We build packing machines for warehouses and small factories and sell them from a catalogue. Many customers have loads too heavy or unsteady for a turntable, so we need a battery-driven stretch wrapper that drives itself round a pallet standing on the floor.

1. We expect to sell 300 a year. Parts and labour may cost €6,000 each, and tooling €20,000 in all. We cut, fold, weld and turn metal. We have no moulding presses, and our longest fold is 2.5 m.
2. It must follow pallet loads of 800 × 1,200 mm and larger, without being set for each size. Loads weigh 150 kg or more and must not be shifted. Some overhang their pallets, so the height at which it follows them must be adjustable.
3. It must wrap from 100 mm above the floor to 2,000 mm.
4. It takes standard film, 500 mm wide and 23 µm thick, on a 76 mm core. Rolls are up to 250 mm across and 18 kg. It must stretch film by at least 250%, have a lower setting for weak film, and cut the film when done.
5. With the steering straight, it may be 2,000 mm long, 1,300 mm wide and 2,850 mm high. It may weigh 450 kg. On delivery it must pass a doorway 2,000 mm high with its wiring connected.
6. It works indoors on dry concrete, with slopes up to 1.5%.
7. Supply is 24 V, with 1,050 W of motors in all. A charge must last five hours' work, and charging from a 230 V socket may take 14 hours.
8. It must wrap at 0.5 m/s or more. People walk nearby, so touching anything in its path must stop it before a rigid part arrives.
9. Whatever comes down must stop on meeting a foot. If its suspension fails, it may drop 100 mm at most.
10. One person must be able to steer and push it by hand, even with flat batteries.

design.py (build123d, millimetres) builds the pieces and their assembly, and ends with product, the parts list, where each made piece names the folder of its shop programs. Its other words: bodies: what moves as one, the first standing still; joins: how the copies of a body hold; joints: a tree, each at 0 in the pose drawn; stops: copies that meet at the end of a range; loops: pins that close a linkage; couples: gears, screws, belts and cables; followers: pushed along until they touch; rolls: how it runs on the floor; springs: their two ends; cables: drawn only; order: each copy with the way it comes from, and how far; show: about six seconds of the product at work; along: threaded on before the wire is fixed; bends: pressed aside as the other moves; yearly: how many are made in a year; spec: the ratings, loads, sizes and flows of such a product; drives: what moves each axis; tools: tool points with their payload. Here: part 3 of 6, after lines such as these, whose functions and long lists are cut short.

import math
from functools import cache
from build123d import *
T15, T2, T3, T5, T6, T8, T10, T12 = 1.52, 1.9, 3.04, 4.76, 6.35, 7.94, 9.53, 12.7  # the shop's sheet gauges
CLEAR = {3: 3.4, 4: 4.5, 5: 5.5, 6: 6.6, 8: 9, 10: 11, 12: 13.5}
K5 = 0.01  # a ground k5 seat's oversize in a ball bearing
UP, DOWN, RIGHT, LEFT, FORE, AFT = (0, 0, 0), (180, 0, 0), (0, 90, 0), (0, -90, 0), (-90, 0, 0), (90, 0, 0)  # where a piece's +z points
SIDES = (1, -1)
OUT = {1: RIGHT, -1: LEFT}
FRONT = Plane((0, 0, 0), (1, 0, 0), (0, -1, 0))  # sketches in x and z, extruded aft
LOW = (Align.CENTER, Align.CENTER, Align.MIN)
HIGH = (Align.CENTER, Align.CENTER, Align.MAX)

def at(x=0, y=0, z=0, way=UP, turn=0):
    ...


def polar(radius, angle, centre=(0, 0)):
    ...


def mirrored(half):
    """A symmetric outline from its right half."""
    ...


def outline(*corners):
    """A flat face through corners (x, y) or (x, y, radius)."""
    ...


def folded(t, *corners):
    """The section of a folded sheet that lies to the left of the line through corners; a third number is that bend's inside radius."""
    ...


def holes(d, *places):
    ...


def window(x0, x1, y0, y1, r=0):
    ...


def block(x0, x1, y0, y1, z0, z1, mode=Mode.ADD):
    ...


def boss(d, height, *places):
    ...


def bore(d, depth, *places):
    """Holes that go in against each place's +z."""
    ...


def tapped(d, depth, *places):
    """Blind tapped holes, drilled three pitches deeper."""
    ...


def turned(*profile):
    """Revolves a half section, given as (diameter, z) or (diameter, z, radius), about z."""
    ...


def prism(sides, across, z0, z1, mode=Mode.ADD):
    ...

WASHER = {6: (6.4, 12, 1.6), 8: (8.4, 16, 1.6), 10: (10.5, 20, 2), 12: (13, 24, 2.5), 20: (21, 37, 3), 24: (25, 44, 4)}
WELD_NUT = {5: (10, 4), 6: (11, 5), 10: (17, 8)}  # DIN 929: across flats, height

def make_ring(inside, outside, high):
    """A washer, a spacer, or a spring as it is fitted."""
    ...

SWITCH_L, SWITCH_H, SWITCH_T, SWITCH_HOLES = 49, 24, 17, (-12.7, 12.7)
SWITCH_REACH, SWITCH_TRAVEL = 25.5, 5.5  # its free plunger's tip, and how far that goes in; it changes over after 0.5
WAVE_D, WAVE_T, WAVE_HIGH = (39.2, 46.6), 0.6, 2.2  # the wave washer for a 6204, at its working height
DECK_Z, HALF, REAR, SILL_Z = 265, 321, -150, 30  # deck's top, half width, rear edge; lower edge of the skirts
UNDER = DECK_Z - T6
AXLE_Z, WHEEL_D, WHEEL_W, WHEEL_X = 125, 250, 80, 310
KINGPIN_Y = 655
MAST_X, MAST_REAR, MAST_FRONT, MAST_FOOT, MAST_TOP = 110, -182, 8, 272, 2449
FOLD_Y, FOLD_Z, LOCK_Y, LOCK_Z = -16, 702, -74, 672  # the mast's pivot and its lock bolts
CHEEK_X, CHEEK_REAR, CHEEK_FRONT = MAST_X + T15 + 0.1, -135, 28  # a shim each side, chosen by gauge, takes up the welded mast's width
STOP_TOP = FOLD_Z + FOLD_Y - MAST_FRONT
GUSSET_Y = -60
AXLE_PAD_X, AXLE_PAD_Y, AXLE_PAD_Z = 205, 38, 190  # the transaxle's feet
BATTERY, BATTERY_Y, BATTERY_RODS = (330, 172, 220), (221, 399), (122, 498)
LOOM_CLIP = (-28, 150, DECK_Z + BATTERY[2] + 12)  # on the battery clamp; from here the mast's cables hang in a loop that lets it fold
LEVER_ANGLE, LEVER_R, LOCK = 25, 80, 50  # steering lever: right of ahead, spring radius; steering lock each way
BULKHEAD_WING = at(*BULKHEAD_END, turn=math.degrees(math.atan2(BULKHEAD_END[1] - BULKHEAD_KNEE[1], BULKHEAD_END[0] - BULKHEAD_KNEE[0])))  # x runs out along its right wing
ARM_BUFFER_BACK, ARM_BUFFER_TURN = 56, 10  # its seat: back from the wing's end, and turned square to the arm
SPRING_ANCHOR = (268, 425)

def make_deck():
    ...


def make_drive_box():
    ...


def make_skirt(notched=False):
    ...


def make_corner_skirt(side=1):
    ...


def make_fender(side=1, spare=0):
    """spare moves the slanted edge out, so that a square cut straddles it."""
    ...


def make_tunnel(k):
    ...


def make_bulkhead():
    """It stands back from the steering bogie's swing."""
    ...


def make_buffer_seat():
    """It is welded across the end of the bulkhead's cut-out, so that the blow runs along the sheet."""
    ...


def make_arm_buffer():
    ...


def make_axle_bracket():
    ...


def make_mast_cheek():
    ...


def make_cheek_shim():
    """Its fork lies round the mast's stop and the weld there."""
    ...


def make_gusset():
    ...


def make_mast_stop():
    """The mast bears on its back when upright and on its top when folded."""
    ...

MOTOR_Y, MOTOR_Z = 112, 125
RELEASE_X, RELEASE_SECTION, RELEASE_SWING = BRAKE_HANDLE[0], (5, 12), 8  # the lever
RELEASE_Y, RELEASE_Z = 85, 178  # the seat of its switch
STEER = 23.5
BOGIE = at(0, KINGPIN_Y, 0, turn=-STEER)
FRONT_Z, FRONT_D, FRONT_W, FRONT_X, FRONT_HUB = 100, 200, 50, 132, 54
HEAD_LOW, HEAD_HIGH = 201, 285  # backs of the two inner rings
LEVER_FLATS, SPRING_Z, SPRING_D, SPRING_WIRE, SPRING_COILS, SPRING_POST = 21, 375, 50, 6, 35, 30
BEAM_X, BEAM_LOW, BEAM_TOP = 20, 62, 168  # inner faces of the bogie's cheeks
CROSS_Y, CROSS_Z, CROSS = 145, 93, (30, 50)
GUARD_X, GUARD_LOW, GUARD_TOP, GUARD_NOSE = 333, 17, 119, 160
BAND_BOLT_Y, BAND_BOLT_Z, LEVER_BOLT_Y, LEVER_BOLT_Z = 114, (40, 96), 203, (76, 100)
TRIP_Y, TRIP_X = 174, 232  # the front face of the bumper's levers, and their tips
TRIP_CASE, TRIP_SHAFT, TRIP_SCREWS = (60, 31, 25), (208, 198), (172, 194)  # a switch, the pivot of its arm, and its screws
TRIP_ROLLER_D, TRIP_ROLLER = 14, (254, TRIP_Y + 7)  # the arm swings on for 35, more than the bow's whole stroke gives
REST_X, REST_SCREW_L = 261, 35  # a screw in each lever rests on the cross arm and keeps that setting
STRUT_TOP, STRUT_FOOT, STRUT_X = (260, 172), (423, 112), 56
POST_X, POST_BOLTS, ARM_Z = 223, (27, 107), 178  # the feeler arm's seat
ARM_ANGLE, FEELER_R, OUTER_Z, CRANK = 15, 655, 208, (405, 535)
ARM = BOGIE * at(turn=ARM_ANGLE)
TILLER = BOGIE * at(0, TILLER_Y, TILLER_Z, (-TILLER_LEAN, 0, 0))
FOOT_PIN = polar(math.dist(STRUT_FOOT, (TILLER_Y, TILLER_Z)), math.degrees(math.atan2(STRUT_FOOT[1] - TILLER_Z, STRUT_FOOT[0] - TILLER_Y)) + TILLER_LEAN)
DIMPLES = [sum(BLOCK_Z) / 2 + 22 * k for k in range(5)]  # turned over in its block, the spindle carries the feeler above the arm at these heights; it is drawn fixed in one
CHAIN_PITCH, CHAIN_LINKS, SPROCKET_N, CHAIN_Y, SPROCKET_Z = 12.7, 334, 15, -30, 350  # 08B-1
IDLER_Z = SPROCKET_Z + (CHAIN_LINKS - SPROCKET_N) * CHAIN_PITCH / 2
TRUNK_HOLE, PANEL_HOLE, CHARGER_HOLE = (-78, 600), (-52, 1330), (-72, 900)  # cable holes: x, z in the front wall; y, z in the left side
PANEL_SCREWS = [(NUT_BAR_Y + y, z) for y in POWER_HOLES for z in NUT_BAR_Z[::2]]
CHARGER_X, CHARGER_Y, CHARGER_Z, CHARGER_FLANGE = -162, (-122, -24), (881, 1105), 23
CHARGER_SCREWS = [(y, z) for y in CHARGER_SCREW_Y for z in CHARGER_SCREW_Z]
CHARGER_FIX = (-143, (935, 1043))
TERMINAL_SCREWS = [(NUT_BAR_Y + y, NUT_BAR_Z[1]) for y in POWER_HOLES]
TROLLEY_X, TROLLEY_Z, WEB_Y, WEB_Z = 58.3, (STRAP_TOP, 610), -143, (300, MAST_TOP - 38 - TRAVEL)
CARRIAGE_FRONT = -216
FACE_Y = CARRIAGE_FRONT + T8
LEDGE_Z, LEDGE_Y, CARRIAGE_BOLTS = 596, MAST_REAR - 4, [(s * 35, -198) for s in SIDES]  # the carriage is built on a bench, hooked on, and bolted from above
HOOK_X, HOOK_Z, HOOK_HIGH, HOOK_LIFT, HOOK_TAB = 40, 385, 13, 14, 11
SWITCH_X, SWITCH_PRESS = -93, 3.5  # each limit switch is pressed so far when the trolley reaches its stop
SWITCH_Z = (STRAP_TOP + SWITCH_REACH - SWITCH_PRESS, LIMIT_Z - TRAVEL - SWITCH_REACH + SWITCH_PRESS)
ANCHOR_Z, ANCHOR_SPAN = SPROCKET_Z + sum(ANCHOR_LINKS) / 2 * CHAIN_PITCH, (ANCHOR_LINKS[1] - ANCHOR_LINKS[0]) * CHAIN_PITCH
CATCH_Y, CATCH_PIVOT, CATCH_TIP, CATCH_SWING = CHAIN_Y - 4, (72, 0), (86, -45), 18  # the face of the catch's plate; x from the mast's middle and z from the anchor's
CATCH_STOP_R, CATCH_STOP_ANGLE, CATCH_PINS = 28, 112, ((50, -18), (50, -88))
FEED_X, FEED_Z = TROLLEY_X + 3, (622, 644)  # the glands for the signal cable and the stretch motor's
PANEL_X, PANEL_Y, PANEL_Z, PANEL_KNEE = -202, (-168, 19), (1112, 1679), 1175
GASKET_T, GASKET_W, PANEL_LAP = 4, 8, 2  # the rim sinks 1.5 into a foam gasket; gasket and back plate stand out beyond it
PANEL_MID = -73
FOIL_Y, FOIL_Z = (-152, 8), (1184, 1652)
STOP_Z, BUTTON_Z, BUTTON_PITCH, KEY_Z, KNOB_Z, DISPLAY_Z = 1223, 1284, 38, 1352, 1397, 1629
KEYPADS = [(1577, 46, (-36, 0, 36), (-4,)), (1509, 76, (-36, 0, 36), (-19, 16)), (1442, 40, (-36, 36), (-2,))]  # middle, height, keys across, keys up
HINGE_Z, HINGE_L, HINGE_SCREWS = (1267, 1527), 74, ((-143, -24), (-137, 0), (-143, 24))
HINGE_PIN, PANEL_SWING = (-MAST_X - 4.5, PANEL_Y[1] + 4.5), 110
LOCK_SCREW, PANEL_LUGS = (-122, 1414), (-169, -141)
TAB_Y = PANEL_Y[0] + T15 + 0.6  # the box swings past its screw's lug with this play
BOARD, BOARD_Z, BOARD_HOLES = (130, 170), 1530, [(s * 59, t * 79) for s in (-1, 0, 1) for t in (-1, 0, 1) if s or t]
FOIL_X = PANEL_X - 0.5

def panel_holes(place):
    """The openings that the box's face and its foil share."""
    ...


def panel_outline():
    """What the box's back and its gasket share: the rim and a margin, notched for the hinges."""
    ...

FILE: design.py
def make_panel_plate():
    """The box's back."""
    with BuildPart() as plate:
        with BuildSketch(Plane.YZ.offset(-MAST_X)):
            panel_outline()
        extrude(amount=-T2)
        bore(CLEAR[5], T2, *(at(-MAST_X, y, z, RIGHT) for y, z in PANEL_SCREWS + TERMINAL_SCREWS))
        bore(38, T2, at(-MAST_X, *PANEL_HOLE, RIGHT))
        bore(4.2, T2, *(at(-MAST_X, PANEL_MID + y, BOARD_Z + z, RIGHT) for y, z in BOARD_HOLES))
    return plate.part


def make_panel_gasket():
    (y0, y1), (z0, z1), inset = PANEL_Y, PANEL_Z, GASKET_W - PANEL_LAP
    with BuildPart() as gasket:
        with BuildSketch(Plane.YZ.offset(-MAST_X - T2)):
            panel_outline()
            window(y0 + inset, y1 - inset, z0 + inset, z1 - inset, 3)
            window(TAB_Y, y1 - inset, LOCK_SCREW[1] - 20, LOCK_SCREW[1] + 20)
        extrude(amount=-GASKET_T)
    return gasket.part


def make_box_lug():
    """It stands on the box's back, inside the gasket, and takes the box's screw."""
    x, z = LOCK_SCREW
    with BuildPart() as lug:
        with BuildSketch(FRONT):
            add(outline((x - 6.5, z - 15, 4), (-MAST_X - T2, z - 15), (-MAST_X - T2, z + 15), (x - 6.5, z + 15, 4)))
            holes(5, LOCK_SCREW)
        extrude(amount=-T5)
    return lug.part


def make_hinge_leaf(moving):
    """The fixed leaf is welded behind the box's back; a nose on each of its knuckles stops the other."""
    x, y = HINGE_PIN
    with BuildPart() as leaf:
        if moving:
            boss(9, 30, at(x, y, -15))
            bore(4.1, 30, at(x, y, 15))
            block(x - 3, x - 8, y - 4.5, y - 2.5, -15, 15)
            block(x - 6, -150, y - 4.5, y - 2.5, -HINGE_L / 2, HINGE_L / 2)
            bore(CLEAR[4], 2, *(at(hx, y - 2.5, dz, FORE) for hx, dz in HINGE_SCREWS))
        else:
            boss(9, HINGE_L / 2 - 15.2, at(x, y, 15.2), at(x, y, -HINGE_L / 2))
            boss(4, HINGE_L, at(x, y, -HINGE_L / 2))
            block(-MAST_X, 2 - MAST_X, MAST_FRONT + 1, PANEL_Y[1], -HINGE_L / 2, HINGE_L / 2)
            for s in SIDES:
                block(x + 2.6, 2 - MAST_X, PANEL_Y[1], y, s * 15.2, s * HINGE_L / 2)
                with Locations(at(x, y, turn=-PANEL_SWING)):
                    block(-11, 0, -2.5, 1, s * 15.2, s * HINGE_L / 2)
    return leaf.part


def make_panel_lug():
    with BuildPart() as lug:
        with BuildSketch(Plane.YZ):
            add(folded(T2, (-14, 0), (0, 0), (0, 24)))
        extrude(amount=9, both=True)
        with BuildSketch(FRONT):
            add(outline((-3.5, 10, 3), (3.5, 10, 3), (3.5, 20, 3), (-3.5, 20, 3)))
        extrude(amount=T2, mode=Mode.SUBTRACT)
    return lug.part


def make_panel_foil():
    with BuildPart() as foil:
        with BuildSketch(Plane.YZ.offset(FOIL_X)):
            add(outline((FOIL_Y[0], FOIL_Z[0], 8), (FOIL_Y[1], FOIL_Z[0], 8), (FOIL_Y[1], FOIL_Z[1], 8), (FOIL_Y[0], FOIL_Z[1], 8)))
        extrude(amount=0.5)
        panel_holes(lambda y, z: at(FOIL_X, y, z, LEFT))
    return foil.part


def make_keypad(k):
    """A membrane switch; its keys stand up along +z, and +x is up the panel."""
    _, high, across, up = KEYPADS[k]
    with BuildPart() as pad:
        with BuildSketch():
            RectangleRounded(high, 120, 7)
            with Locations((high / 2 - 8, 0)):
                Circle(14)
        extrude(amount=0.8)
        with BuildSketch(Plane.XY.offset(0.8)):
            with Locations(*((z, y) for y in across for z in up)):
                RectangleRounded(24, 24, 4)
        extrude(amount=0.8)
    return pad.part


def make_display():
    with BuildPart() as display:
        block(-11.5, 11.5, -20, 20, 0, 1.5)
        block(-9.9, 9.9, -17.9, 17.9, -14, 0)
    return display.part


def make_stop_button():
    with BuildPart() as stop:
        turned((0, -48), (21, -48), (22, -20), (22, 0), (30, 0), (30, 12), (22, 14), (22, 24), (40, 26), (40, 36, 4), (0, 39))
    return stop.part


def make_key_switch():
    with BuildPart() as switch:
        turned((0, -44), (21, -44), (22, -20), (22, 0), (30, 0), (30, 8, 2), (0, 8))
        block(-13, 13, -3.5, 3.5, 8, 22)
    return switch.part


def make_potentiometer():
    """With its knob; the panel's face is z = 0."""
    with BuildPart() as pot:
        turned((0, -16), (10, -16), (10, 0), (24, 0), (24, 3), (18, 4), (16, 19, 2), (0, 19))
    return pot.part


def make_standoff():
    with BuildPart() as standoff:
        turned((3, 0), (4.2, 0), (4.2, 10), (3, 10))
    return standoff.part


def make_control_board():
    with BuildPart() as board:
        with BuildSketch():
            Rectangle(*BOARD)
            holes(3.2, *BOARD_HOLES)
        extrude(amount=1.6)
    return board.part


def make_charger_cover():
    (y0, y1), (z0, z1), x = CHARGER_Y, CHARGER_Z, -MAST_X - T15
    with BuildPart() as cover:
        with BuildSketch(Plane.XY.offset(z0)):
            add(folded(T15, (x, y1 + CHARGER_FLANGE), (x, y1), (CHARGER_X, y1), (CHARGER_X, y0), (x, y0), (x, y0 - CHARGER_FLANGE)))
        extrude(amount=z1 - z0)
        bore(CLEAR[4], T15, *(at(x, y, z, LEFT) for y, z in CHARGER_SCREWS))
        with BuildSketch(FRONT):
            with Locations((-144, z1 - 8), (-128, z1 - 8), (-136, z1 - 16)):  # vents
                SlotOverall(13, 3.5)
            with Locations(*((CHARGER_FIX[0], z) for z in CHARGER_FIX[1])):
                Circle(CLEAR[4] / 2)
        extrude(amount=-y0, mode=Mode.SUBTRACT)
    return cover.part


def make_charger_lid():
    """With a tab at its front."""
    (y0, y1), x = CHARGER_Y, -MAST_X - T15
    with BuildPart() as top:
        with BuildSketch(Plane.XY.offset(CHARGER_Z[1])):
            add(outline((x - 4, y0), (x - 4, y1), (CHARGER_X + 18, y1, 2), (CHARGER_X + 18, y1 + 24, 4), (CHARGER_X, y1 + 24, 4), (CHARGER_X, y0, 3)))
        extrude(amount=T15)
    return top.part


def make_charger():
    (y0, y1), (z0, z1) = CHARGER_Y, CHARGER_Z
    with BuildPart() as charger:
        block(CHARGER_X + 4, -MAST_X - 5, y0 + T15, y1 - T15, z0 + 35, z1 - 24)
        block(-146, -126, y0 + 8, y0 + 33, z0 + 35, z0 + 51, Mode.SUBTRACT)  # mains inlet, IEC 60320 C18
        bore(4, 8, *(at(CHARGER_FIX[0], y, z, way) for y, way in ((y0 + T15, AFT), (y1 - T15, FORE)) for z in CHARGER_FIX[1]))
    return charger.part


# ---------------------------------------------------------------- film carriage
CAR_X, CAR_REAR, CAR_LOW, SEAM_Z, COVER_Z, CAR_R = (-77, 250), -461, 31, 620, 750, 22
BASE_Z, TOP_Z = 42, 611  # the inner faces of its base and top plates
SLOT_Y, WING_Y, RIGHT_Y = -323, -404, -360  # the film's way in lies between the first two; the right wall covers the fast roller, and its way out lies behind that
WALL_RETURN = polar(50, 40, (CAR_X[0], SLOT_Y))
MODULE, GEARS, GEAR_W, HUB_L, BACKLASH = 2.5, {300: (72, 18), 230: (69, 21)}, 20, 14, 0.2  # per cent of stretch: teeth
CENTRES = MODULE * sum(GEARS[300]) / 2
SLOW = (55, -363)
FAST, STRETCH_MOTOR = polar(CENTRES, 42, SLOW), polar(CENTRES, 117, SLOW)
GEAR_Z, GEAR_SEAT, SHAFT_TOP = (650, 696, 692), 17, 742  # the 300% pair, the 230% wheel, and its pinion, hub up; both pinions are slid up 24 and reset for 230%
WHEEL_HUB, WHEEL_SPIGOT, WHEEL_SCREWS = 60, 30, [polar(22, 45 + 90 * k) for k in range(4)]  # the screws are set with thread lock
KEY_L, KEY_MID = 96, 688
ROLLER_D, ROLLER_TUBE, HOUSING_H, SLEEVE_L = 80, (60, 3), 19, 510
ROLLER_Z = (BASE_Z + 24, TOP_Z - 24)
HOUSING_BOLTS = [polar(31, 90 + 120 * k) for k in range(3)]
MOTOR_BOLTS = [polar(32.5, 45 + 90 * k) for k in range(4)]
IDLERS, IDLER_D, IDLER_SPAN = [(-30, -342), (208, -403)], 38, (BASE_Z + 20, TOP_Z - 20)
IDLER_SEAT = IDLER_D - 2.5  # the idler tubes' bored ends
STUB_D = 11.97  # the standing stubs slide into their bearings, so no fitting force goes through the balls
# The film runs round the front of the entry idler, behind the slow roller (143 degrees), round the front of the fast one (172), behind the exit idler and round the front of the dancer's roller, which it pulls aft.
# It is threaded by hand with the door open; every gap that it passes, and every gap at a driven roller, is 25 or more.
DANCER, DANCER_ROLL, DANCER_SWING, DANCER_ARM_Z = (206, -350), (295, -345), 25, (IDLER_SPAN[0] - 6 - T5, IDLER_SPAN[1] + 6)
STOP_R, STOP_ANGLE = 32, 95
DANCER_TAIL, DANCER_STOP, DANCER_SENSOR, DANCER_ANCHOR = polar(32, 35, DANCER), polar(STOP_R, STOP_ANGLE, DANCER), polar(30, 138, DANCER), (203, -232)
DANCER_SPRING, DANCER_SPRING_Z = (3, 20, 26), 77  # wire, outside, coils: 57 N at rest and 146 at full swing; its height
DOOR_PIN = (CAR_X[0] + CAR_R, CAR_REAR + CAR_R)
DOOR_IN, DOOR_STOP = CAR_REAR + T2, (-28, DOOR_PIN[1] + CAR_R - T2 - 5)
INTERLOCK, INTERLOCK_CASE, INTERLOCK_SCREWS = (140, -425), (70, 30, 30), (-25, -5)  # the door's switch, under the top plate
DOOR_KEY, DOOR_KEY_SCREWS = (160, DOOR_IN + 8, TOP_Z - 16), (-10, 10)  # it comes out of the switch when the door's free edge has opened by 6

POST, POST_SECTION = (221, DOOR_IN + 6), (16, 12)  # the latch's post
FRAME_BLOCK = (CAR_X[0] + T5 + 8, -236)
DOWEL_BLOCKS, DOWEL_OFF = [(FRAME_BLOCK[0], -279), (CAR_X[1] - T5 - 8, -285)], 8  # each has a screw in front and a dowel behind
BLOCK_SCREW_Z = 590
LATCH, LATCH_DEEP = (163, 462), 14
WINDOWS = [[(-12, 406), (-12, 247), (81, 406)], [(-12, 80), (196, 80), (196, 421), (186, 421)]]
PANE_SCREWS = [(-19, 413), (93, 413), (-18, 238), (-21, 73), (203, 73), (62, 466)]
ROLL, ROLL_D, ROLL_Z, CORE_D = (-204, -344), 215, 72, (76, 96)  # the film lies in the middle of the sleeves; there is room for a roll 250 across
SHELF_R = 56
FOOT_SCREWS, FOOT_DROP = [(-243, ROLL[1]), (178, -236), (165, -436)], 16  # the foot plate hangs on three shoulder screws
FOOT_TOP, FOOT_LIFT = BASE_Z - FOOT_DROP - WELD_NUT[6][1], FOOT_DROP - T8
FOOT_TONGUE = (318, -408, -320)  # x, and from y to y: it reaches under the dancer through its whole swing
FOOT_SWITCHES, FOOT_TRAVEL = [(-132, ROLL[1]), (228, -240), (130, -430)], 9  # one by each screw; it opens after 1.5
CUTTER, CUTTER_STROKE = (CAR_X[1] - T5 - T15 - 13, -234, 330), 50  # its point goes 23 beyond the tight film just after the exit idler, and the whole edge passes through
SOLENOID_L, SOLENOID_SCREWS, BLADE_SEAT = 80, (15, 65), 82  # along the cutter
CAP_X, CAP_Y, CAP_TOP, CAP_R = (-58, 35), (-449, -322), 822, 15
CAP_SCREW = (-362, 773)
COVER_LUGS = [at(CAR_X[0] + T15, -248, TOP_Z + T8), at(80, CAR_REAR + T15, TOP_Z + T8, turn=90), at(CAR_X[1] - T15, -430, TOP_Z + T8, turn=180)]
CAP_LUGS = [at(CAP_X[0] + T15, CAP_SCREW[0], COVER_Z), at(CAP_X[1] - T15, CAP_SCREW[0], COVER_Z, turn=180)]
BUZZER, LUG_SCREW = (-30, -420), 22
SIGHT, SIGHT_SCREWS = (-386, 695), (-27, 27)
PHOTOCELL = (-322, 645)
CARD, CARD_HOLES = (198, -238), (-38, 38)  # the carriage's terminal box
TOP_HOLES, LEAD_CLIP = [(100, -238), (205, -278), (88, -428)], (88, 505)  # for cables


def plate_holes():
    """What the base and the top plate share."""
    holes(50.2, SLOW, FAST)
    holes(CLEAR[6], *((x + dx, y + dy) for x, y in (SLOW, FAST) for dx, dy in HOUSING_BOLTS), *IDLERS)
    holes(14, DANCER)
    holes(8, DOOR_PIN)


def make_base_plate():
    with BuildPart() as base:
        with BuildSketch():
            add(outline((CAR_X[0], CARRIAGE_FRONT, 5), (CAR_X[0], ROLL[1] + SHELF_R, 15), (ROLL[0] - SHELF_R, ROLL[1] + SHELF_R, SHELF_R - 1), (ROLL[0] - SHELF_R, ROLL[1] - SHELF_R, SHELF_R - 1),
                        (CAR_X[0] + 3, WING_Y + 2, 6), (CAR_X[0] + 3, CAR_REAR + 3, CAR_R - 3),
                        (CAR_X[1] - 3, CAR_REAR + 3, CAR_R), (CAR_X[1] - 3, -400, 20), (CAR_X[1], -380, 20), (CAR_X[1], CARRIAGE_FRONT, 5)))
            plate_holes()
            holes(CLEAR[10], ROLL)
            holes(6, DOOR_STOP)
            holes(8.5, *FOOT_SCREWS)
            holes(CLEAR[5], DANCER_ANCHOR)
            holes(7.98, DANCER_STOP)
            holes(12, *FOOT_SWITCHES)
        extrude(amount=T8)
    return base.part


def make_top_plate():
    with BuildPart() as top:
        with BuildSketch():
            add(outline((CAR_X[0], CARRIAGE_FRONT, 3), (CAR_X[0], WING_Y + 8, 8), (CAR_X[0] + 3, WING_Y, 8), (CAR_X[0] + 3, CAR_REAR + 3, CAR_R - 3), (CAR_X[1] - 3, CAR_REAR + 3, CAR_R), (CAR_X[1] - 3, -400, 20), (CAR_X[1], -380, 20), (CAR_X[1], CARRIAGE_FRONT, 3)))
            plate_holes()
            holes(40.2, STRETCH_MOTOR)
            holes(CLEAR[6], *((STRETCH_MOTOR[0] + x, STRETCH_MOTOR[1] + y) for x, y in MOTOR_BOLTS), FRAME_BLOCK, *((x, y + DOWEL_OFF) for x, y in DOWEL_BLOCKS))
            holes(6.02, *((x, y - DOWEL_OFF) for x, y in DOWEL_BLOCKS))
            holes(CLEAR[5], (POST[0], POST[1] + 1))
            holes(4, *((INTERLOCK[0] + x, INTERLOCK[1]) for x in INTERLOCK_SCREWS))
            holes(12, DANCER_SENSOR)
            holes(25, *TOP_HOLES)
            holes(5, *((CARD[0] + x, CARD[1]) for x in CARD_HOLES))
        extrude(amount=T8)
    return top.part


def make_carriage_wall():
    with BuildPart() as wall:
        with BuildSketch(Plane.XY.offset(BASE_Z)):
            add(folded(T5, (CAR_X[1], RIGHT_Y), (CAR_X[1], CARRIAGE_FRONT), (CAR_X[0], CARRIAGE_FRONT), (CAR_X[0], SLOT_Y), WALL_RETURN))
        extrude(amount=TOP_Z - BASE_Z)
        for z0, z1 in ((BASE_Z, BASE_Z + 27), (TOP_Z - 18, TOP_Z)):  # for the dancer's arms
            block(CAR_X[1] - T5, CAR_X[1], RIGHT_Y, RIGHT_Y + 40, z0, z1, Mode.SUBTRACT)
        bore(CLEAR[4], T5, *(at(CAR_X[1], CUTTER[1] - d, CUTTER[2], RIGHT) for d in SOLENOID_SCREWS))
        bore(4, T5, at(LEAD_CLIP[0], CARRIAGE_FRONT, LEAD_CLIP[1], FORE))
        bore(CLEAR[5], T5, at(CAR_X[0], FRAME_BLOCK[1], BLOCK_SCREW_Z, LEFT))
        for s in SIDES:  # for the hooks' tabs
            block(s * HOOK_X - T8 / 2 - 0.1, s * HOOK_X + T8 / 2 + 0.1, CARRIAGE_FRONT - T5, CARRIAGE_FRONT, HOOK_Z - 0.1, HOOK_Z + HOOK_TAB + 0.1, Mode.SUBTRACT)
    return wall.part


def make_carriage_hook():
    """It passes through the trolley's face and drops behind it. Its tab is welded on the inside of the carriage's wall, so no bead stands on the face that meets the trolley."""
    low, top, tip, tail = HOOK_Z - HOOK_LIFT + 2, HOOK_Z + HOOK_HIGH, FACE_Y + 11, CARRIAGE_FRONT - T5 - 5
    with BuildPart() as hook:
        with BuildSketch(Plane.YZ):
            add(outline((tail, HOOK_Z), (FACE_Y + 0.4, HOOK_Z), (FACE_Y + 0.4, low + 5), (FACE_Y + 3, low), (tip, low, 2), (tip, top, 5), (CARRIAGE_FRONT, top), (CARRIAGE_FRONT, HOOK_Z + HOOK_TAB), (tail, HOOK_Z + HOOK_TAB)))
        extrude(amount=T8 / 2, both=True)
    return hook.part


def make_carriage_lug():
    """It lies on the trolley's face and ledge, and carries the carriage; it is welded along its top and ends only."""
    with BuildPart() as lug:
        with BuildSketch(Plane.XY.offset(LEDGE_Z)):
            add(outline(*mirrored([(TROLLEY_X - 6, CARRIAGE_FRONT), (TROLLEY_X - 6, LEDGE_Y, 5)])))
            holes(CLEAR[8], *CARRIAGE_BOLTS)
        extrude(amount=T10)
    return lug.part


def make_frame_block():
    with BuildPart() as lug:
        block(-8, 8, -8, 8, -30, 0)
        tapped(6, 10, at())
        bore(5, 16, at(-8, 0, BLOCK_SCREW_Z - TOP_Z, LEFT))
    return lug.part


def make_dowel_block():
    with BuildPart() as lug:
        Box(16, 32, 30, align=HIGH)
        tapped(6, 10, at(0, DOWEL_OFF))
        bore(5.98, 30, at(0, -DOWEL_OFF))
    return lug.part


def make_latch_post():
    with BuildPart() as post:
        with Locations(at(z=BASE_Z)):
            Box(*POST_SECTION, TOP_Z - BASE_Z, align=LOW)
        tapped(5, 10, at(0, 1, TOP_Z))
    return post.part


def make_bearing_housing():
    """A 6204 slides into it; its spigot centres it in the plate."""
    with BuildPart() as housing:
        turned((40, -4), (49, -4), (50, -3.5), (50, 0), (74, 0), (75, 0.5), (75, HOUSING_H - 1), (73, HOUSING_H), (48.6, HOUSING_H), (47.02, HOUSING_H - 0.8), (47.02, 3), (40, 3))
        bore(6, HOUSING_H, *(at(x, y, HOUSING_H) for x, y in HOUSING_BOLTS))
    return housing.part


JOURNAL_SHOULDER = (7, 7 - WAVE_HIGH)  # each bearing is pressed up to it by its inner ring; the roller stands on the lower, and the upper floats under a wave washer


def make_journal(driving, spare=0):
    """z = 0 is the end of the roller's tube; spare is left on the bearing seat for grinding."""
    d, wall = ROLLER_TUBE
    seat, top, ring = GEAR_Z[0] - HUB_L - ROLLER_Z[1], SHAFT_TOP - ROLLER_Z[1], 20 + K5 + spare
    end = [(ring, 22), (19.9, 24), (19.9, seat - 0.5), (19, seat), (GEAR_SEAT - 0.03, seat), (GEAR_SEAT - 0.03, top - 1), (GEAR_SEAT - 2, top), (0, top)] if driving else [(ring, 20), (18, 21), (0, 21)]
    shoulder = JOURNAL_SHOULDER[driving]
    with BuildPart() as journal:
        turned((0, -8), (d - 2 * wall - 2.4, -8), (d - 2 * wall - 0.4, -7), (d - 2 * wall - 0.4, 0), (d - 0.5, 0), (d - 0.5, 4), (26, 4), (26, shoulder), (ring, shoulder), *end)
        if driving:
            with BuildSketch(Plane.YZ.offset(GEAR_SEAT / 2 - 3)):
                with Locations((0, KEY_MID - ROLLER_Z[1])):
                    SlotOverall(KEY_L, 5, rotation=90)
            extrude(amount=4, mode=Mode.SUBTRACT)
    return journal.part


def make_tube(d, wall, length):
    with BuildPart() as tube:
        with BuildSketch():
            Circle(d / 2)
            if wall:
                holes(d - 2 * wall, (0, 0))
        extrude(amount=length)
    return tube.part


def gear_outline(teeth):
    """Involute teeth at 20 degrees, one of them along +x."""
    pitch, pressure = MODULE * teeth / 2, math.radians(20)
    base, tip, root = pitch * math.cos(pressure), pitch + MODULE, pitch - 1.25 * MODULE
    involute = lambda a: math.tan(a) - a
    half = lambda r: math.degrees((math.pi * MODULE / 2 - BACKLASH) / (2 * pitch) + involute(pressure) - involute(math.acos(min(base / r, 1))))
    start, edges = max(base, root + 0.9), []
    for k in range(teeth):
        a, flare = 360 * k / teeth, math.degrees(0.6 / root)
        flank = lambda s: [polar(r, a + s * half(r)) for r in (start, (start + tip) / 2, tip)]
        low, high = flank(-1), flank(1)
        foot = [polar(root, a - half(start) - flare), polar(root, a + half(start) + flare), polar(root, a + 360 / teeth - half(start) - flare)]
        knee = [polar(root + 0.8, a + s * half(start)) for s in (-1, 1)]
        edges += [Edge.make_line(foot[0], knee[0]), Edge.make_line(knee[0], low[0]), Edge.make_three_point_arc(*low), Edge.make_three_point_arc(low[2], polar(tip, a), high[2]),
                  Edge.make_three_point_arc(*high[::-1]), Edge.make_line(high[0], knee[1]), Edge.make_line(knee[1], foot[1]), Edge.make_line(foot[1], foot[2])]
    return Face(Wire(edges))


PINION_HUB = 32


def make_hub_blank(hub, top, high):
    """A hub below z = 0, and above it a pinion's blank or a wheel's spigot."""
    with BuildPart() as blank:
        turned((GEAR_SEAT, 0.5 - HUB_L), (GEAR_SEAT + 1, -HUB_L), (hub - 1, -HUB_L), (hub, 0.5 - HUB_L), (hub, 0), (top, 0), (top, high), (GEAR_SEAT + 1, high), (GEAR_SEAT, high - 0.5))
    return blank.part


def cut_teeth(teeth):
    with BuildSketch(mode=Mode.PRIVATE) as gaps:
        Circle(MODULE * teeth)
        add(gear_outline(teeth), mode=Mode.SUBTRACT)
    extrude(gaps.sketch, amount=GEAR_W, mode=Mode.SUBTRACT)


def key_seat(hub):
    """A key drives the hub, and a set screw holds it."""
    block(0, GEAR_SEAT / 2 + 2.3, -2.5, 2.5, -HUB_L, GEAR_W, Mode.SUBTRACT)
    bore(6, hub / 2, at(0, hub / 2, -HUB_L / 2, FORE))


def make_pinion(teeth):
    blank = make_hub_blank(PINION_HUB, MODULE * (teeth + 2), GEAR_W)
    with BuildPart() as pinion:
        add(blank)
        cut_teeth(teeth)
        key_seat(PINION_HUB)
    return pinion.part


def make_wheel_hub():
    blank = make_hub_blank(WHEEL_HUB, WHEEL_SPIGOT, GEAR_W - 1)
    with BuildPart() as hub:
        add(blank)
        key_seat(WHEEL_HUB)
        bore(6, HUB_L, *(at(x, y) for x, y in WHEEL_SCREWS))
    return hub.part


def make_wheel(teeth):
    """Acetal, so that it runs dry on the steel pinions above the film."""
    blank = make_ring(WHEEL_SPIGOT + 0.1, MODULE * (teeth + 2), GEAR_W)
    with BuildPart() as wheel:
        add(blank)
        cut_teeth(teeth)
        bore(CLEAR[6], GEAR_W, *(at(x, y, GEAR_W) for x, y in WHEEL_SCREWS))
    return wheel.part


def make_stretch_motor():
    """Planetary gearmotor; its face is z = 0."""
    with BuildPart() as motor:
        turned((0, -250), (70, -250, 4), (70, -240), (78, -240), (78, -92), (80, -92), (80, 0), (40, 0), (40, 4), (GEAR_SEAT + 0.1, 4), (GEAR_SEAT + 0.1, -40), (0, -40))
        bore(6, 12, *(at(x, y) for x, y in MOTOR_BOLTS))
    return motor.part


def make_stretch_shaft():
    with BuildPart() as shaft:
        boss(GEAR_SEAT - 0.02, 100, at(z=-39.9))
        with BuildSketch(Plane.YZ.offset(GEAR_SEAT / 2 - 3)):
            with Locations((0, 43)):
                SlotOverall(25, 5, rotation=90)
        extrude(amount=4, mode=Mode.SUBTRACT)
    return shaft.part


def make_idler_tube():
    """Both ends are bored for the caps."""
    length, raw = IDLER_SPAN[1] - IDLER_SPAN[0], IDLER_D - 3
    end = [(raw, 16), (IDLER_SEAT, 15), (IDLER_SEAT, 0), (IDLER_D, 0)]
    with BuildPart() as tube:
        turned(*end, *((d, length - z) for d, z in reversed(end)))
    return tube.part


def make_idler_cap():
    """It carries a 6001 in the tube's end, z = 0."""
    seat = IDLER_SEAT + 0.08
    with BuildPart() as cap:
        turned((23, -14), (seat - 2, -14), (seat, -13), (seat, 0), (IDLER_D, 0), (IDLER_D, 2), (29, 2), (27.96, 1.5), (27.96, -8), (23, -8))
    return cap.part


def make_idler_stub(high):
    with BuildPart() as stub:
        turned((0, 0), (15, 0), (16, 0.5), (16, high - 0.4), (STUB_D, high - 0.4), (STUB_D, high + 9), (10, high + 10), (0, high + 10))
        tapped(6, 10, at(way=DOWN))
    return stub.part


def make_dancer_arm():
    """Its slot is the two stops; the upper arm's tail slides out from under the dancer's sensor."""
    roll, tail = ((p[0] - DANCER[0], p[1] - DANCER[1]) for p in (DANCER_ROLL, DANCER_TAIL))
    angle = math.degrees(math.atan2(roll[1], roll[0]))
    with BuildPart() as arm:
        with BuildSketch():
            add(outline((*polar(13, angle - 90, polar(14, angle, roll)), 12), (*polar(13, angle + 90, polar(14, angle, roll)), 12), (*polar(46, 35), 12), (*polar(48, 85), 20), (*polar(50, 135), 8), (*polar(19, 240), 12)))
            holes(12.1, (0, 0))
            holes(CLEAR[6], roll)
            holes(CLEAR[5], tail)
            SlotArc(Edge.make_three_point_arc(*(polar(STOP_R, STOP_ANGLE + a) for a in (0.35, DANCER_SWING / 2, DANCER_SWING - 0.35))), 8.4, mode=Mode.SUBTRACT)
        extrude(amount=T5)
    return arm.part


def make_flanged_bush():
    with BuildPart() as bush:
        turned((12.06, -8), (14, -8), (14, 0), (20, 0), (20, 1), (12.06, 1))
    return bush.part


def make_door():
    x0, x1 = CAR_X
    with BuildPart() as door:
        with BuildSketch(Plane.XY.offset(CAR_LOW)):
            add(folded(T2, (x0, WING_Y), (x0, CAR_REAR, CAR_R - T2), (x1, CAR_REAR, CAR_R - T2), (x1, CAR_REAR + CAR_R + 8)))
        extrude(amount=SEAM_Z - 1.5 - CAR_LOW)
        for z0, z1 in ((0, BASE_Z + 2), (TOP_Z - 2, SEAM_Z)):  # its hinge corner swings in between the plates
            block(x0, DOOR_PIN[0] + 2, CAR_REAR, WING_Y, z0, z1, Mode.SUBTRACT)
        with BuildSketch(FRONT.offset(-CAR_REAR)):
            for corners in WINDOWS:
                add(outline(*((x, z, 1.5) for x, z in corners)))
            with Locations(*PANE_SCREWS):
                Circle(CLEAR[4] / 2)
            with Locations(LATCH):
                Circle(22.3 / 2)
        extrude(amount=-T2, mode=Mode.SUBTRACT)
    return door.part


def make_door_lug():
    r = CAR_R - T2
    with BuildPart() as lug:
        with BuildSketch():
            add(outline((-r, -r, r), (52, -r), (52, 2, 4), (4, 14, 10), (-r, 14)))
            holes(10.2, (0, 0))
        extrude(amount=T6)
    return lug.part


def make_interlock():
    """Its back lies on z = 0, and the key's slot faces aft."""
    x, z = DOOR_KEY[0] - INTERLOCK[0], DOOR_KEY[2] - TOP_Z
    with BuildPart() as switch:
        with BuildSketch():
            RectangleRounded(*INTERLOCK_CASE[:2], 3)
            holes(4.3, *((d, 0) for d in INTERLOCK_SCREWS))
        extrude(amount=-INTERLOCK_CASE[2])
        block(x - 8, x + 8, -INTERLOCK_CASE[1] / 2, 6, z - 1, z + 3, Mode.SUBTRACT)
    return switch.part


def make_door_key():
    with BuildPart() as key:
        with BuildSketch():
            add(outline(*mirrored([(16, -6, 2), (16, 6, 2), (6, 6, 1), (6, 29, 2)])))
            holes(CLEAR[4], *((x, 0) for x in DOOR_KEY_SCREWS))
        extrude(amount=2)
    return key.part


def make_key_lug():
    with BuildPart() as lug:
        with BuildSketch():
            add(outline(*mirrored([(18, DOOR_IN - DOOR_KEY[1]), (18, 8, 4)])))
            holes(4, *((x, 0) for x in DOOR_KEY_SCREWS))
        extrude(amount=-T5)
    return lug.part


def make_pane():
    with BuildPart() as pane:
        with BuildSketch(FRONT):
            add(outline((-29, 65, 4), (211, 65, 4), (211, 432, 4), (100, 432, 6), (74, 476, 6), (50, 476, 6), (24, 432, 6), (-29, 432, 4)))
            holes(5, *PANE_SCREWS)
        extrude(amount=-3)
    return pane.part


def make_latch_body():
    with BuildPart() as body:
        turned((12.1, -LATCH_DEEP), (22, -LATCH_DEEP), (22, 0), (50, 0), (50, 3), (40, 9, 4), (12.1, 10))
    return body.part


def make_latch_handle():
    """With its spindle; +x points along the tongue, and the grip hangs down."""
    with BuildPart() as handle:
        turned((0, -LATCH_DEEP - 0.1), (12, -LATCH_DEEP - 0.1), (12, 10.1), (22, 10.1), (22, 32, 6), (0, 32))
        prism(4, 8, -LATCH_DEEP - 4, -LATCH_DEEP - 0.1)
        bore(5, 10, at(z=-LATCH_DEEP - 4, way=DOWN))
        with BuildSketch(Plane.YZ):
            add(outline((9, 18, 3), (9, 33, 6), (-24, 44, 25), (-52, 44, 4), (-52, 35, 4), (-26, 33, 18), (-6, 18)))
        extrude(amount=8, both=True)
    return handle.part


TONGUE_HALF, RAMP, RAMP_ANGLE = 12, 1.5, 15


def make_latch_tongue(ground=True):
    """Its ramps draw the door shut."""
    with BuildPart() as tongue:
        with BuildSketch():
            add(outline((-12, -TONGUE_HALF, 8), (62, -TONGUE_HALF, 6), (62, TONGUE_HALF, 6), (-12, TONGUE_HALF, 8)))
            RegularPolygon(4.1, 4, major_radius=False, mode=Mode.SUBTRACT)
        extrude(amount=T5)
        for s in SIDES if ground else ():
            split(bisect_by=Plane(at(0, s * TONGUE_HALF, T5 - RAMP, (-s * RAMP_ANGLE, 0, 0))), keep=Keep.BOTTOM)
    return tongue.part


def wrap(x, y, z0, z1, r):
    """Three walls of a cover, with round rear corners."""
    with BuildSketch(Plane.XY.offset(z0), mode=Mode.PRIVATE) as section:
        add(folded(T15, (x[0], y[1]), (x[0], y[0], r - T15), (x[1], y[0], r - T15), (x[1], y[1])))
    return Solid.extrude(section.sketch.face(), (0, 0, z1 - z0))


def lid(x, y, z0, z1, r):
    """A cover's top with its front wall; it lies between the three walls."""
    x0, x1 = x[0] + T15, x[1] - T15
    with BuildPart() as top:
        with BuildSketch(Plane.YZ.offset(x0)):
            add(folded(T15, (y[1], z0), (y[1], z1), (y[1] - 10, z1)))
        extrude(amount=x1 - x0)
        with BuildSketch(Plane.XY.offset(z1 - T15)):
            add(outline((x0, y[1] - 10), (x0, y[0] + T15, r - T15), (x1, y[0] + T15, r - T15), (x1, y[1] - 10)))
        extrude(amount=T15)
    return top.part


def make_cover_band():
    with BuildPart() as band:
        add(wrap(CAR_X, (CAR_REAR, CARRIAGE_FRONT), SEAM_Z, COVER_Z, CAR_R))
        bore(CLEAR[5], T15, *(lug * at(-T15, 0, LUG_SCREW, LEFT) for lug in COVER_LUGS))
        bore(CLEAR[4], T15, *(at(CAR_X[0], SIGHT[0] + y, SIGHT[1], LEFT) for y in SIGHT_SCREWS))
        bore(20, T15, at(CAR_X[1], *PHOTOCELL, RIGHT))
        with BuildSketch(Plane.YZ.offset(CAR_X[0])):
            with Locations(SIGHT):
                RectangleRounded(38, 10, 2)
        extrude(amount=T15, mode=Mode.SUBTRACT)
    return band.part


def make_cover_top():
    with BuildPart() as top:
        add(lid(CAR_X, (CAR_REAR, CARRIAGE_FRONT), SEAM_Z, COVER_Z, CAR_R))
        for s, high in zip(SIDES, (FEED_Z[1] + 7, SEAM_Z + 14)):  # for the two cables from the mast, and for the lift switches' leads
            block(s * FEED_X - 7, s * FEED_X + 7, CARRIAGE_FRONT - T15, CARRIAGE_FRONT, SEAM_Z, high, Mode.SUBTRACT)
        bore(22.3, T15, at(*BUZZER, COVER_Z))
    return top.part


def make_cap_band():
    with BuildPart() as band:
        add(wrap(CAP_X, CAP_Y, COVER_Z, CAP_TOP, CAP_R))
        bore(CLEAR[5], T15, *(lug * at(-T15, 0, LUG_SCREW, LEFT) for lug in CAP_LUGS))
    return band.part


def make_cap_top():
    with BuildPart() as top:
        add(lid(CAP_X, CAP_Y, COVER_Z, CAP_TOP, CAP_R))
        with BuildSketch(FRONT.offset(-CAP_Y[1])):  # they let the buzzer's sound out
            with Locations((sum(CAP_X) / 2, (COVER_Z + CAP_TOP) / 2)):
                with GridLocations(0, 10, 1, 4):
                    SlotOverall(64, 5)
        extrude(amount=T15, mode=Mode.SUBTRACT)
    return top.part


def make_cover_lug():
    with BuildPart() as lug:
        with BuildSketch(Plane.YZ):
            add(outline((-10, 0), (10, 0), (10, 29, 5), (-10, 29, 5)))
            holes(5, (0, LUG_SCREW))
        extrude(amount=T5)
    return lug.part


def make_sight_glass():
    with BuildPart() as glass:
        with BuildSketch():
            RectangleRounded(20, 70, 3)
            holes(5, *((0, y) for y in SIGHT_SCREWS))
        extrude(amount=3)
    return glass.part


def make_buzzer():
    with BuildPart() as buzzer:
        turned((0, -12), (22, -12), (22, 0), (32, 0), (32, 30, 2), (0, 30))
    return buzzer.part


def make_photocell_lug():
    with BuildPart() as lug:
        with BuildSketch(Plane.YZ):
            add(outline((-16, TOP_Z + T8), (16, TOP_Z + T8), (16, PHOTOCELL[1] + 16, 8), (-16, PHOTOCELL[1] + 16, 8)))
            holes(18, (0, PHOTOCELL[1]))
        extrude(amount=T5)
    return lug.part


def make_photocell():
    """M18 x 1; it looks along -z."""
    with BuildPart() as cell:
        turned((0, -14), (18, -14), (18, 0), (0, 0))
        prism(6, 24, 0, 4)
        turned((0, 4), (17, 4), (17, 26), (8, 30), (0, 30))
    return cell.part


def make_foot_plate():
    """It floats under the whole carriage, the roll's shelf and the dancer too, and stops the machine when something lifts it."""
    tip, rear, (end, back, front) = ROLL[0] - SHELF_R, CAR_REAR + 12, FOOT_TONGUE
    with BuildPart() as plate:
        with BuildSketch():
            add(outline((CAR_X[0], CARRIAGE_FRONT, 5), (CAR_X[0], ROLL[1] + SHELF_R, 15), (tip, ROLL[1] + SHELF_R, SHELF_R - 1), (tip, ROLL[1] - SHELF_R, SHELF_R - 1), (CAR_X[0] + 3, WING_Y + 2, 6),
                        (CAR_X[0] + 3, rear, CAR_R), (CAR_X[1] - 3, rear, CAR_R), (CAR_X[1] - 3, back, 10), (end, back, 20), (end, front, 20), (CAR_X[1] - 3, front + 30, 20), (CAR_X[1] - 3, CARRIAGE_FRONT, 5)))
            holes(CLEAR[6], *FOOT_SCREWS)
            holes(24, ROLL)  # for the spindle's screw
            holes(10, DOOR_PIN)
        extrude(amount=-T2)
    return plate.part


FOOT_PLUNGER = (7, 20)


def make_foot_switch():
    """M12 x 1; its hexagon bears on z = 0 and its plunger points down."""
    with BuildPart() as switch:
        turned((0, -11), (12, -11), (12, 0), (0, 0))
        prism(6, 17, 0, 4)
        boss(17, 18, at(z=4))
        bore(FOOT_PLUNGER[0] + 0.1, 20, at(z=-11, way=DOWN))
    return switch.part


def make_solenoid():
    """It lies along z, and its plunger comes out at the top."""
    with BuildPart() as frame:
        block(-13, 13, -15, 15, 0, SOLENOID_L)
        bore(10.1, SOLENOID_L - 5, at(z=SOLENOID_L))
        block(-6, 6, 4.05, 6, 5, SOLENOID_L)  # its flat keeps the plunger from turning
        bore(4, 7.5, *(at(s * 13, 0, z, OUT[s]) for s in SIDES for z in SOLENOID_SCREWS))
    return frame.part


def make_plunger():
    with BuildPart() as plunger:
        boss(10, BLADE_SEAT + 7, at(z=5))
        block(0, 6, -6, 6, BLADE_SEAT, BLADE_SEAT + 12, Mode.SUBTRACT)
        block(-6, 6, 4, 6, 5, BLADE_SEAT + 12, Mode.SUBTRACT)
        bore(3, 6, at(0, 0, BLADE_SEAT + 6, RIGHT))
    return plunger.part


BLADE_T, BLADE_W, BLADE_TIP, BLADE_SLANT, BLADE_BEVEL = 0.91, 20, 66, 12, 20


def make_blade(ground=True):
    half, heel = BLADE_W / 2, BLADE_TIP - BLADE_SLANT
    with BuildPart() as blade:
        with BuildSketch():
            add(outline((-half, 0), (half, 0), (half, heel), (-half, BLADE_TIP)))
            holes(CLEAR[3], (0, 6))
        extrude(amount=BLADE_T)
        if ground:
            split(bisect_by=Plane(at(half, heel, 0, turn=math.degrees(math.atan2(BLADE_SLANT, -BLADE_W))) * Rot(BLADE_BEVEL, 0, 0)), keep=Keep.BOTTOM)
    return blade.part


def make_blade_guard():
    """One each side of the solenoid; at rest the point lies 6 inside the 7 wide slit between their noses."""
    with BuildPart() as guard:
        with BuildSketch(FRONT):
            add(folded(T15, (3.5, BLADE_SEAT + BLADE_TIP + 6), (13, SOLENOID_L + 32), (13, 4)))
        extrude(amount=20, both=True)
        bore(CLEAR[4], T15, *(at(13 + T15, 0, z, RIGHT) for z in SOLENOID_SCREWS))
    return guard.part


# A spring holds the lower hub on a friction lining: 1.5 Nm, or 14 N at a full roll's rim. With the film's peel that is enough for the slow roller to hold 300 N.
LINING, HUB_TOP, ROLL_SPRING, COLLAR = (26, 60, 3), ROLL_Z + 38, (3.5, 34, 4, 45, 34), (25, 40, 16)  # the spring: wire, outside, coils, free and fitted length
COLLAR_Z = HUB_TOP + WASHER[24][2] + ROLL_SPRING[4]
# A soft O-ring 68 x 4, squeezed 10% by the core, grips with 45 to 70 N: the brake needs 40, and a full roll's 142 N seats it.
HUB_RING, HUB_RING_Z = (68.8, 4), ROLL_Z + 13  # the groove's root and the cord
SPINDLE_Z = (BASE_Z + LINING[2], 440, 490)  # the underside of the roll's lower hub, and the ends of its upper hub


def make_roll_spindle():
    seat, end = (z - BASE_Z for z in SPINDLE_Z[1:])
    with BuildPart() as spindle:
        turned((0, 0), (23.9, 0), (24.9, 0.5), (24.9, seat - 0.5), (23.9, seat), (19.9, seat), (19.9, end + 0.3), (19, end + 0.3), (19, end + 1.6), (19.9, end + 1.6), (19.9, end + 6), (18, end + 7), (0, end + 7))
        tapped(10, 18, at(way=DOWN))
    return spindle.part


def make_lower_hub():
    """An O-ring in its spigot grips the roll's core."""
    seat, ring, top = (z - SPINDLE_Z[0] for z in (ROLL_Z, HUB_RING_Z, HUB_TOP))
    spigot, root = CORE_D[0] - 0.3, HUB_RING[0]
    with BuildPart() as hub:
        turned((25.2, 0), (LINING[1], 0), (LINING[1], seat - 7), (108, seat - 7), (110, seat - 6), (110, seat - 1), (108, seat), (spigot, seat),
               (spigot, ring - 2.5), (root, ring - 2.5), (root, ring + 2.5), (spigot, ring + 2.5), (spigot, top - 12), (66, top), (25.2, top))
    return hub.part


def make_collar():
    """DIN 705 A."""
    ring = make_ring(*COLLAR)
    with BuildPart() as collar:
        add(ring)
        bore(8, COLLAR[1] / 2, at(COLLAR[1] / 2, 0, COLLAR[2] / 2, RIGHT))
    return collar.part


def make_upper_hub():
    with BuildPart() as hub:
        turned((20.2, 0), (CORE_D[0] - 4, 0), (CORE_D[0] - 0.3, 2), (CORE_D[0] - 0.3, 28), (56, 50), (20.2, 50))
    return hub.part


def make_film():
    with BuildPart() as film:
        turned((CORE_D[1], 4), (ROLL_D, 4, 5), (ROLL_D, 504, 5), (CORE_D[1], 504))
    return film.part


# ---------------------------------------------------------------- places that several pieces share
FLIP = (0, 180, 0)
WHEELS = [at(s * WHEEL_X, 0, AXLE_Z, OUT[s]) for s in SIDES]
HALF_SHAFTS = [at(0, 0, AXLE_Z, OUT[s]) for s in SIDES]
AXLE_FEET = [(s * AXLE_PAD_X, t * AXLE_PAD_Y) for s in SIDES for t in SIDES]
RELEASE, RELEASE_SEAT = at(RELEASE_X, MOTOR_Y, MOTOR_Z), at(RELEASE_X, RELEASE_Y, RELEASE_Z, AFT)
RELEASE_PLUNGER = at(RELEASE_X, MOTOR_Y - RELEASE_SECTION[1] / 2, RELEASE_Z, FORE)
BUFFER_SEAT = BULKHEAD_WING * at(-ARM_BUFFER_BACK - T10, T5, ARM_Z, turn=ARM_BUFFER_TURN) * at(T10, -T5 / 2, 0, RIGHT)
BATTERY_MID, BATTERY_TOP = sum(BATTERY_Y) / 2, DECK_Z + BATTERY[2]
TERMINALS = [at(s * 125, y, BATTERY_TOP + 8, turn=turn) for y, turns in zip(BATTERY_Y, ((-90, 0), (-90, 180))) for s, turn in zip(SIDES, turns)]
LEVER = BOGIE * at(z=HEAD_HIGH, turn=90 - LEVER_ANGLE)
HOOKS = (Vector(*polar(LEVER_R, 90 - LEVER_ANGLE - STEER, (0, KINGPIN_Y)), SPRING_Z), Vector(*SPRING_ANCHOR, SPRING_Z))
FRONT_WHEELS = [BOGIE * at(s * FRONT_X, 0, FRONT_Z, OUT[s]) for s in SIDES]
AXLE_COLLARS = [BOGIE * at(s * (BEAM_X + T6), 0, FRONT_Z, OUT[s], 90) for s in SIDES]
COLLAR_SCREW = at(24.9 / 2 + 8, 0, COLLAR[2] / 2, RIGHT)
REST_SEATS = [BOGIE * at(s * REST_X, TRIP_Y, LEVER_BOLT_Z[1], FORE) for s in SIDES]
GUARD_MID, CROSS_TOP = (GUARD_LOW + GUARD_TOP) / 2, CROSS_Z + CROSS[1] / 2
BOW_BOLTS = [BOGIE * at(s * (GUARD_X + T15), y, z, OUT[s]) for s in SIDES for y, zs in ((BAND_BOLT_Y, BAND_BOLT_Z), (LEVER_BOLT_Y, LEVER_BOLT_Z)) for z in zs]
TRIP_SWITCHES = [BOGIE * at(s * TRIP_SHAFT[0], TRIP_SHAFT[1], CROSS_TOP, turn=90 - 90 * s) for s in SIDES]
TRIP_LEAN = math.degrees(math.atan2(TRIP_ROLLER[1] - TRIP_SHAFT[1], TRIP_ROLLER[0] - TRIP_SHAFT[0]))
TRIP_SEATS = [BOGIE * at(s * x, TRIP_SHAFT[1], CROSS_TOP) for s in SIDES for x in TRIP_SCREWS]
LOOM_SEAT = at(*LOOM_CLIP, LEFT)
STRUT_PINS = (BOGIE * at(0, *STRUT_TOP), TILLER * at(0, *FOOT_PIN))
FEELER = ARM * at(FEELER_R)
CLAMP_SEAT = FEELER * at(0, 25, DIMPLES[0], FORE)

PIVOTS, LOCKS = ([at(s * MAST_X, y, z, OUT[s]) for s in SIDES] for y, z in ((FOLD_Y, FOLD_Z), (LOCK_Y, LOCK_Z)))
CHEEK_OUT = CHEEK_X + T8 - MAST_X
LIFT_SHAFT, SPROCKET, IDLER = at(0, MAST_FRONT, SPROCKET_Z, AFT), at(0, CHAIN_Y, SPROCKET_Z, FORE), at(0, CHAIN_Y, IDLER_Z, AFT, turn=180 / SPROCKET_N)
LIFT_SWITCHES = [at(SWITCH_X, FACE_Y, SWITCH_Z[0], FORE), at(SWITCH_X, FACE_Y, SWITCH_Z[1], FORE, turn=180)]
LIFT_PLUNGERS = [place * at(0, SWITCH_REACH - pressed, SWITCH_T / 2, FORE) for place, pressed in zip(LIFT_SWITCHES, (SWITCH_PRESS, 0))]
CATCH = at(0, CATCH_Y, ANCHOR_Z)
CATCH_HOOKS = [Vector(x, CHAIN_Y + 10.4, ANCHOR_Z + z) for x, z in CATCH_PINS]
FOOT_PLUNGERS = [at(x, y, FOOT_TOP, DOWN) for x, y in FOOT_SWITCHES]
PCB = at(-MAST_X - 10, PANEL_MID, BOARD_Z, LEFT, turn=-90)
PANEL_BUTTONS = [(PANEL_MID + k * BUTTON_PITCH, BUTTON_Z) for k in (-1, 0, 1)]
HINGE_SEATS = [at(x, PANEL_Y[1], z + dz, FORE) for z in HINGE_Z for x, dz in HINGE_SCREWS]
CHARGER_SEATS = [at(CHARGER_FIX[0], y, z, way) for y, way in zip(CHARGER_Y, (AFT, FORE)) for z in CHARGER_FIX[1]]
PLATE_LOW, PLATE_TOP = BASE_Z - T8, TOP_Z + T8
HOUSINGS = [*(at(*p, BASE_Z) for p in (SLOW, FAST)), *(at(*p, TOP_Z, FLIP) for p in (SLOW, FAST))]
ROLLER_BEARINGS = [place * at(z=3 + WAVE_HIGH * (k > 1)) for k, place in enumerate(HOUSINGS)]


def meshed(place):
    """A pinion's place, turned so that its gap meets the wheel's tooth."""
    wheel, pinion = GEARS[300]
    angle = math.degrees(math.atan2(place[1] - SLOW[1], place[0] - SLOW[0]))
    return at(*place, turn=(angle + 180 + angle * wheel / pinion + 180 / pinion) % (360 / pinion))


ROLLERS, MOTOR_SHAFT = (at(*SLOW), meshed(FAST)), meshed(STRETCH_MOTOR)
GEAR_PLACES = [ROLLERS[0] * at(z=GEAR_Z[0]), ROLLERS[0] * at(z=GEAR_Z[1]), ROLLERS[1] * at(z=GEAR_Z[0]), MOTOR_SHAFT * at(z=GEAR_Z[0]), ROLLERS[1] * at(z=GEAR_Z[2], way=DOWN)]
IDLER_ENDS = [at(*p, z, way) for p in (*IDLERS, DANCER_ROLL) for z, way in zip(IDLER_SPAN, (DOWN, UP))]
DANCER_HOOKS = (Vector(*DANCER_TAIL, DANCER_SPRING_Z), Vector(*DANCER_ANCHOR, DANCER_SPRING_Z))
DOOR_HINGES = (at(*DOOR_PIN, BASE_Z), at(*DOOR_PIN, TOP_Z, DOWN))
LATCH_SEAT, CUTTER_SEAT = at(LATCH[0], CAR_REAR, LATCH[1], AFT), at(*CUTTER, AFT)
TONGUE_SEAT, GUARD_SEATS = LATCH_SEAT * at(z=-LATCH_DEEP - 0.1 - T5), [CUTTER_SEAT * at(turn=turn) for turn in (0, 180)]
PHOTOCELL_X = CAR_X[1] - 16


def hooked(hooks, gap):
    """The place of a spring's coil between two hooks, and its length."""
    way = (hooks[1] - hooks[0]).normalized()
    return Plane(hooks[0] + way * gap, z_dir=way).location, (hooks[1] - hooks[0]).length - 2 * gap


(STEERING_COIL, STEERING_COIL_L), (DANCER_COIL, DANCER_COIL_L), (CATCH_COIL, CATCH_COIL_L) = hooked(HOOKS, 16), hooked(DANCER_HOOKS, 7), hooked(CATCH_HOOKS, 4)

if __name__ == "__main__":
    assembly = Compound(children=[
        at(z=UNDER) * make_deck(),  # Deck-1
        at() * make_drive_box(),  # Drive box-1
        at(HALF - T5) * make_skirt(True),  # Right skirt-1
        at(-HALF) * make_skirt(),  # Left skirt-1
        at() * make_corner_skirt(),  # Right corner skirt-1
        at() * make_corner_skirt(-1),  # Left corner skirt-1
        at() * make_fender(),  # Right fender-1
        at() * make_fender(-1),  # Left fender-1
        at() * make_tunnel(0),  # Rear tunnel-1
        at() * make_tunnel(1),  # Front tunnel-1
        at() * make_bulkhead(),  # Bulkhead-1
        BUFFER_SEAT * at(z=-T10) * make_buffer_seat(),  # Buffer seat-1
        BUFFER_SEAT * make_arm_buffer(),  # Arm buffer-1
        *[at(s * AXLE_PAD_X, 0, AXLE_PAD_Z) * make_axle_bracket() for s in SIDES],  # Axle bracket
        *[at(x) * make_mast_cheek() for x in (CHEEK_X, -CHEEK_X - T8)],  # Mast cheek
        *[at(s * (CHEEK_X + T8), GUSSET_Y, DECK_Z, turn=90 - 90 * s) * make_gusset() for s in SIDES],  # Gusset
        *[at(s * (CHEEK_X - 10), MAST_FRONT, STOP_TOP) * make_mast_stop() for s in SIDES],  # Mast stop
        *[at(s * (CHEEK_X - T15 / 2)) * make_cheek_shim() for s in SIDES],  # Cheek shim
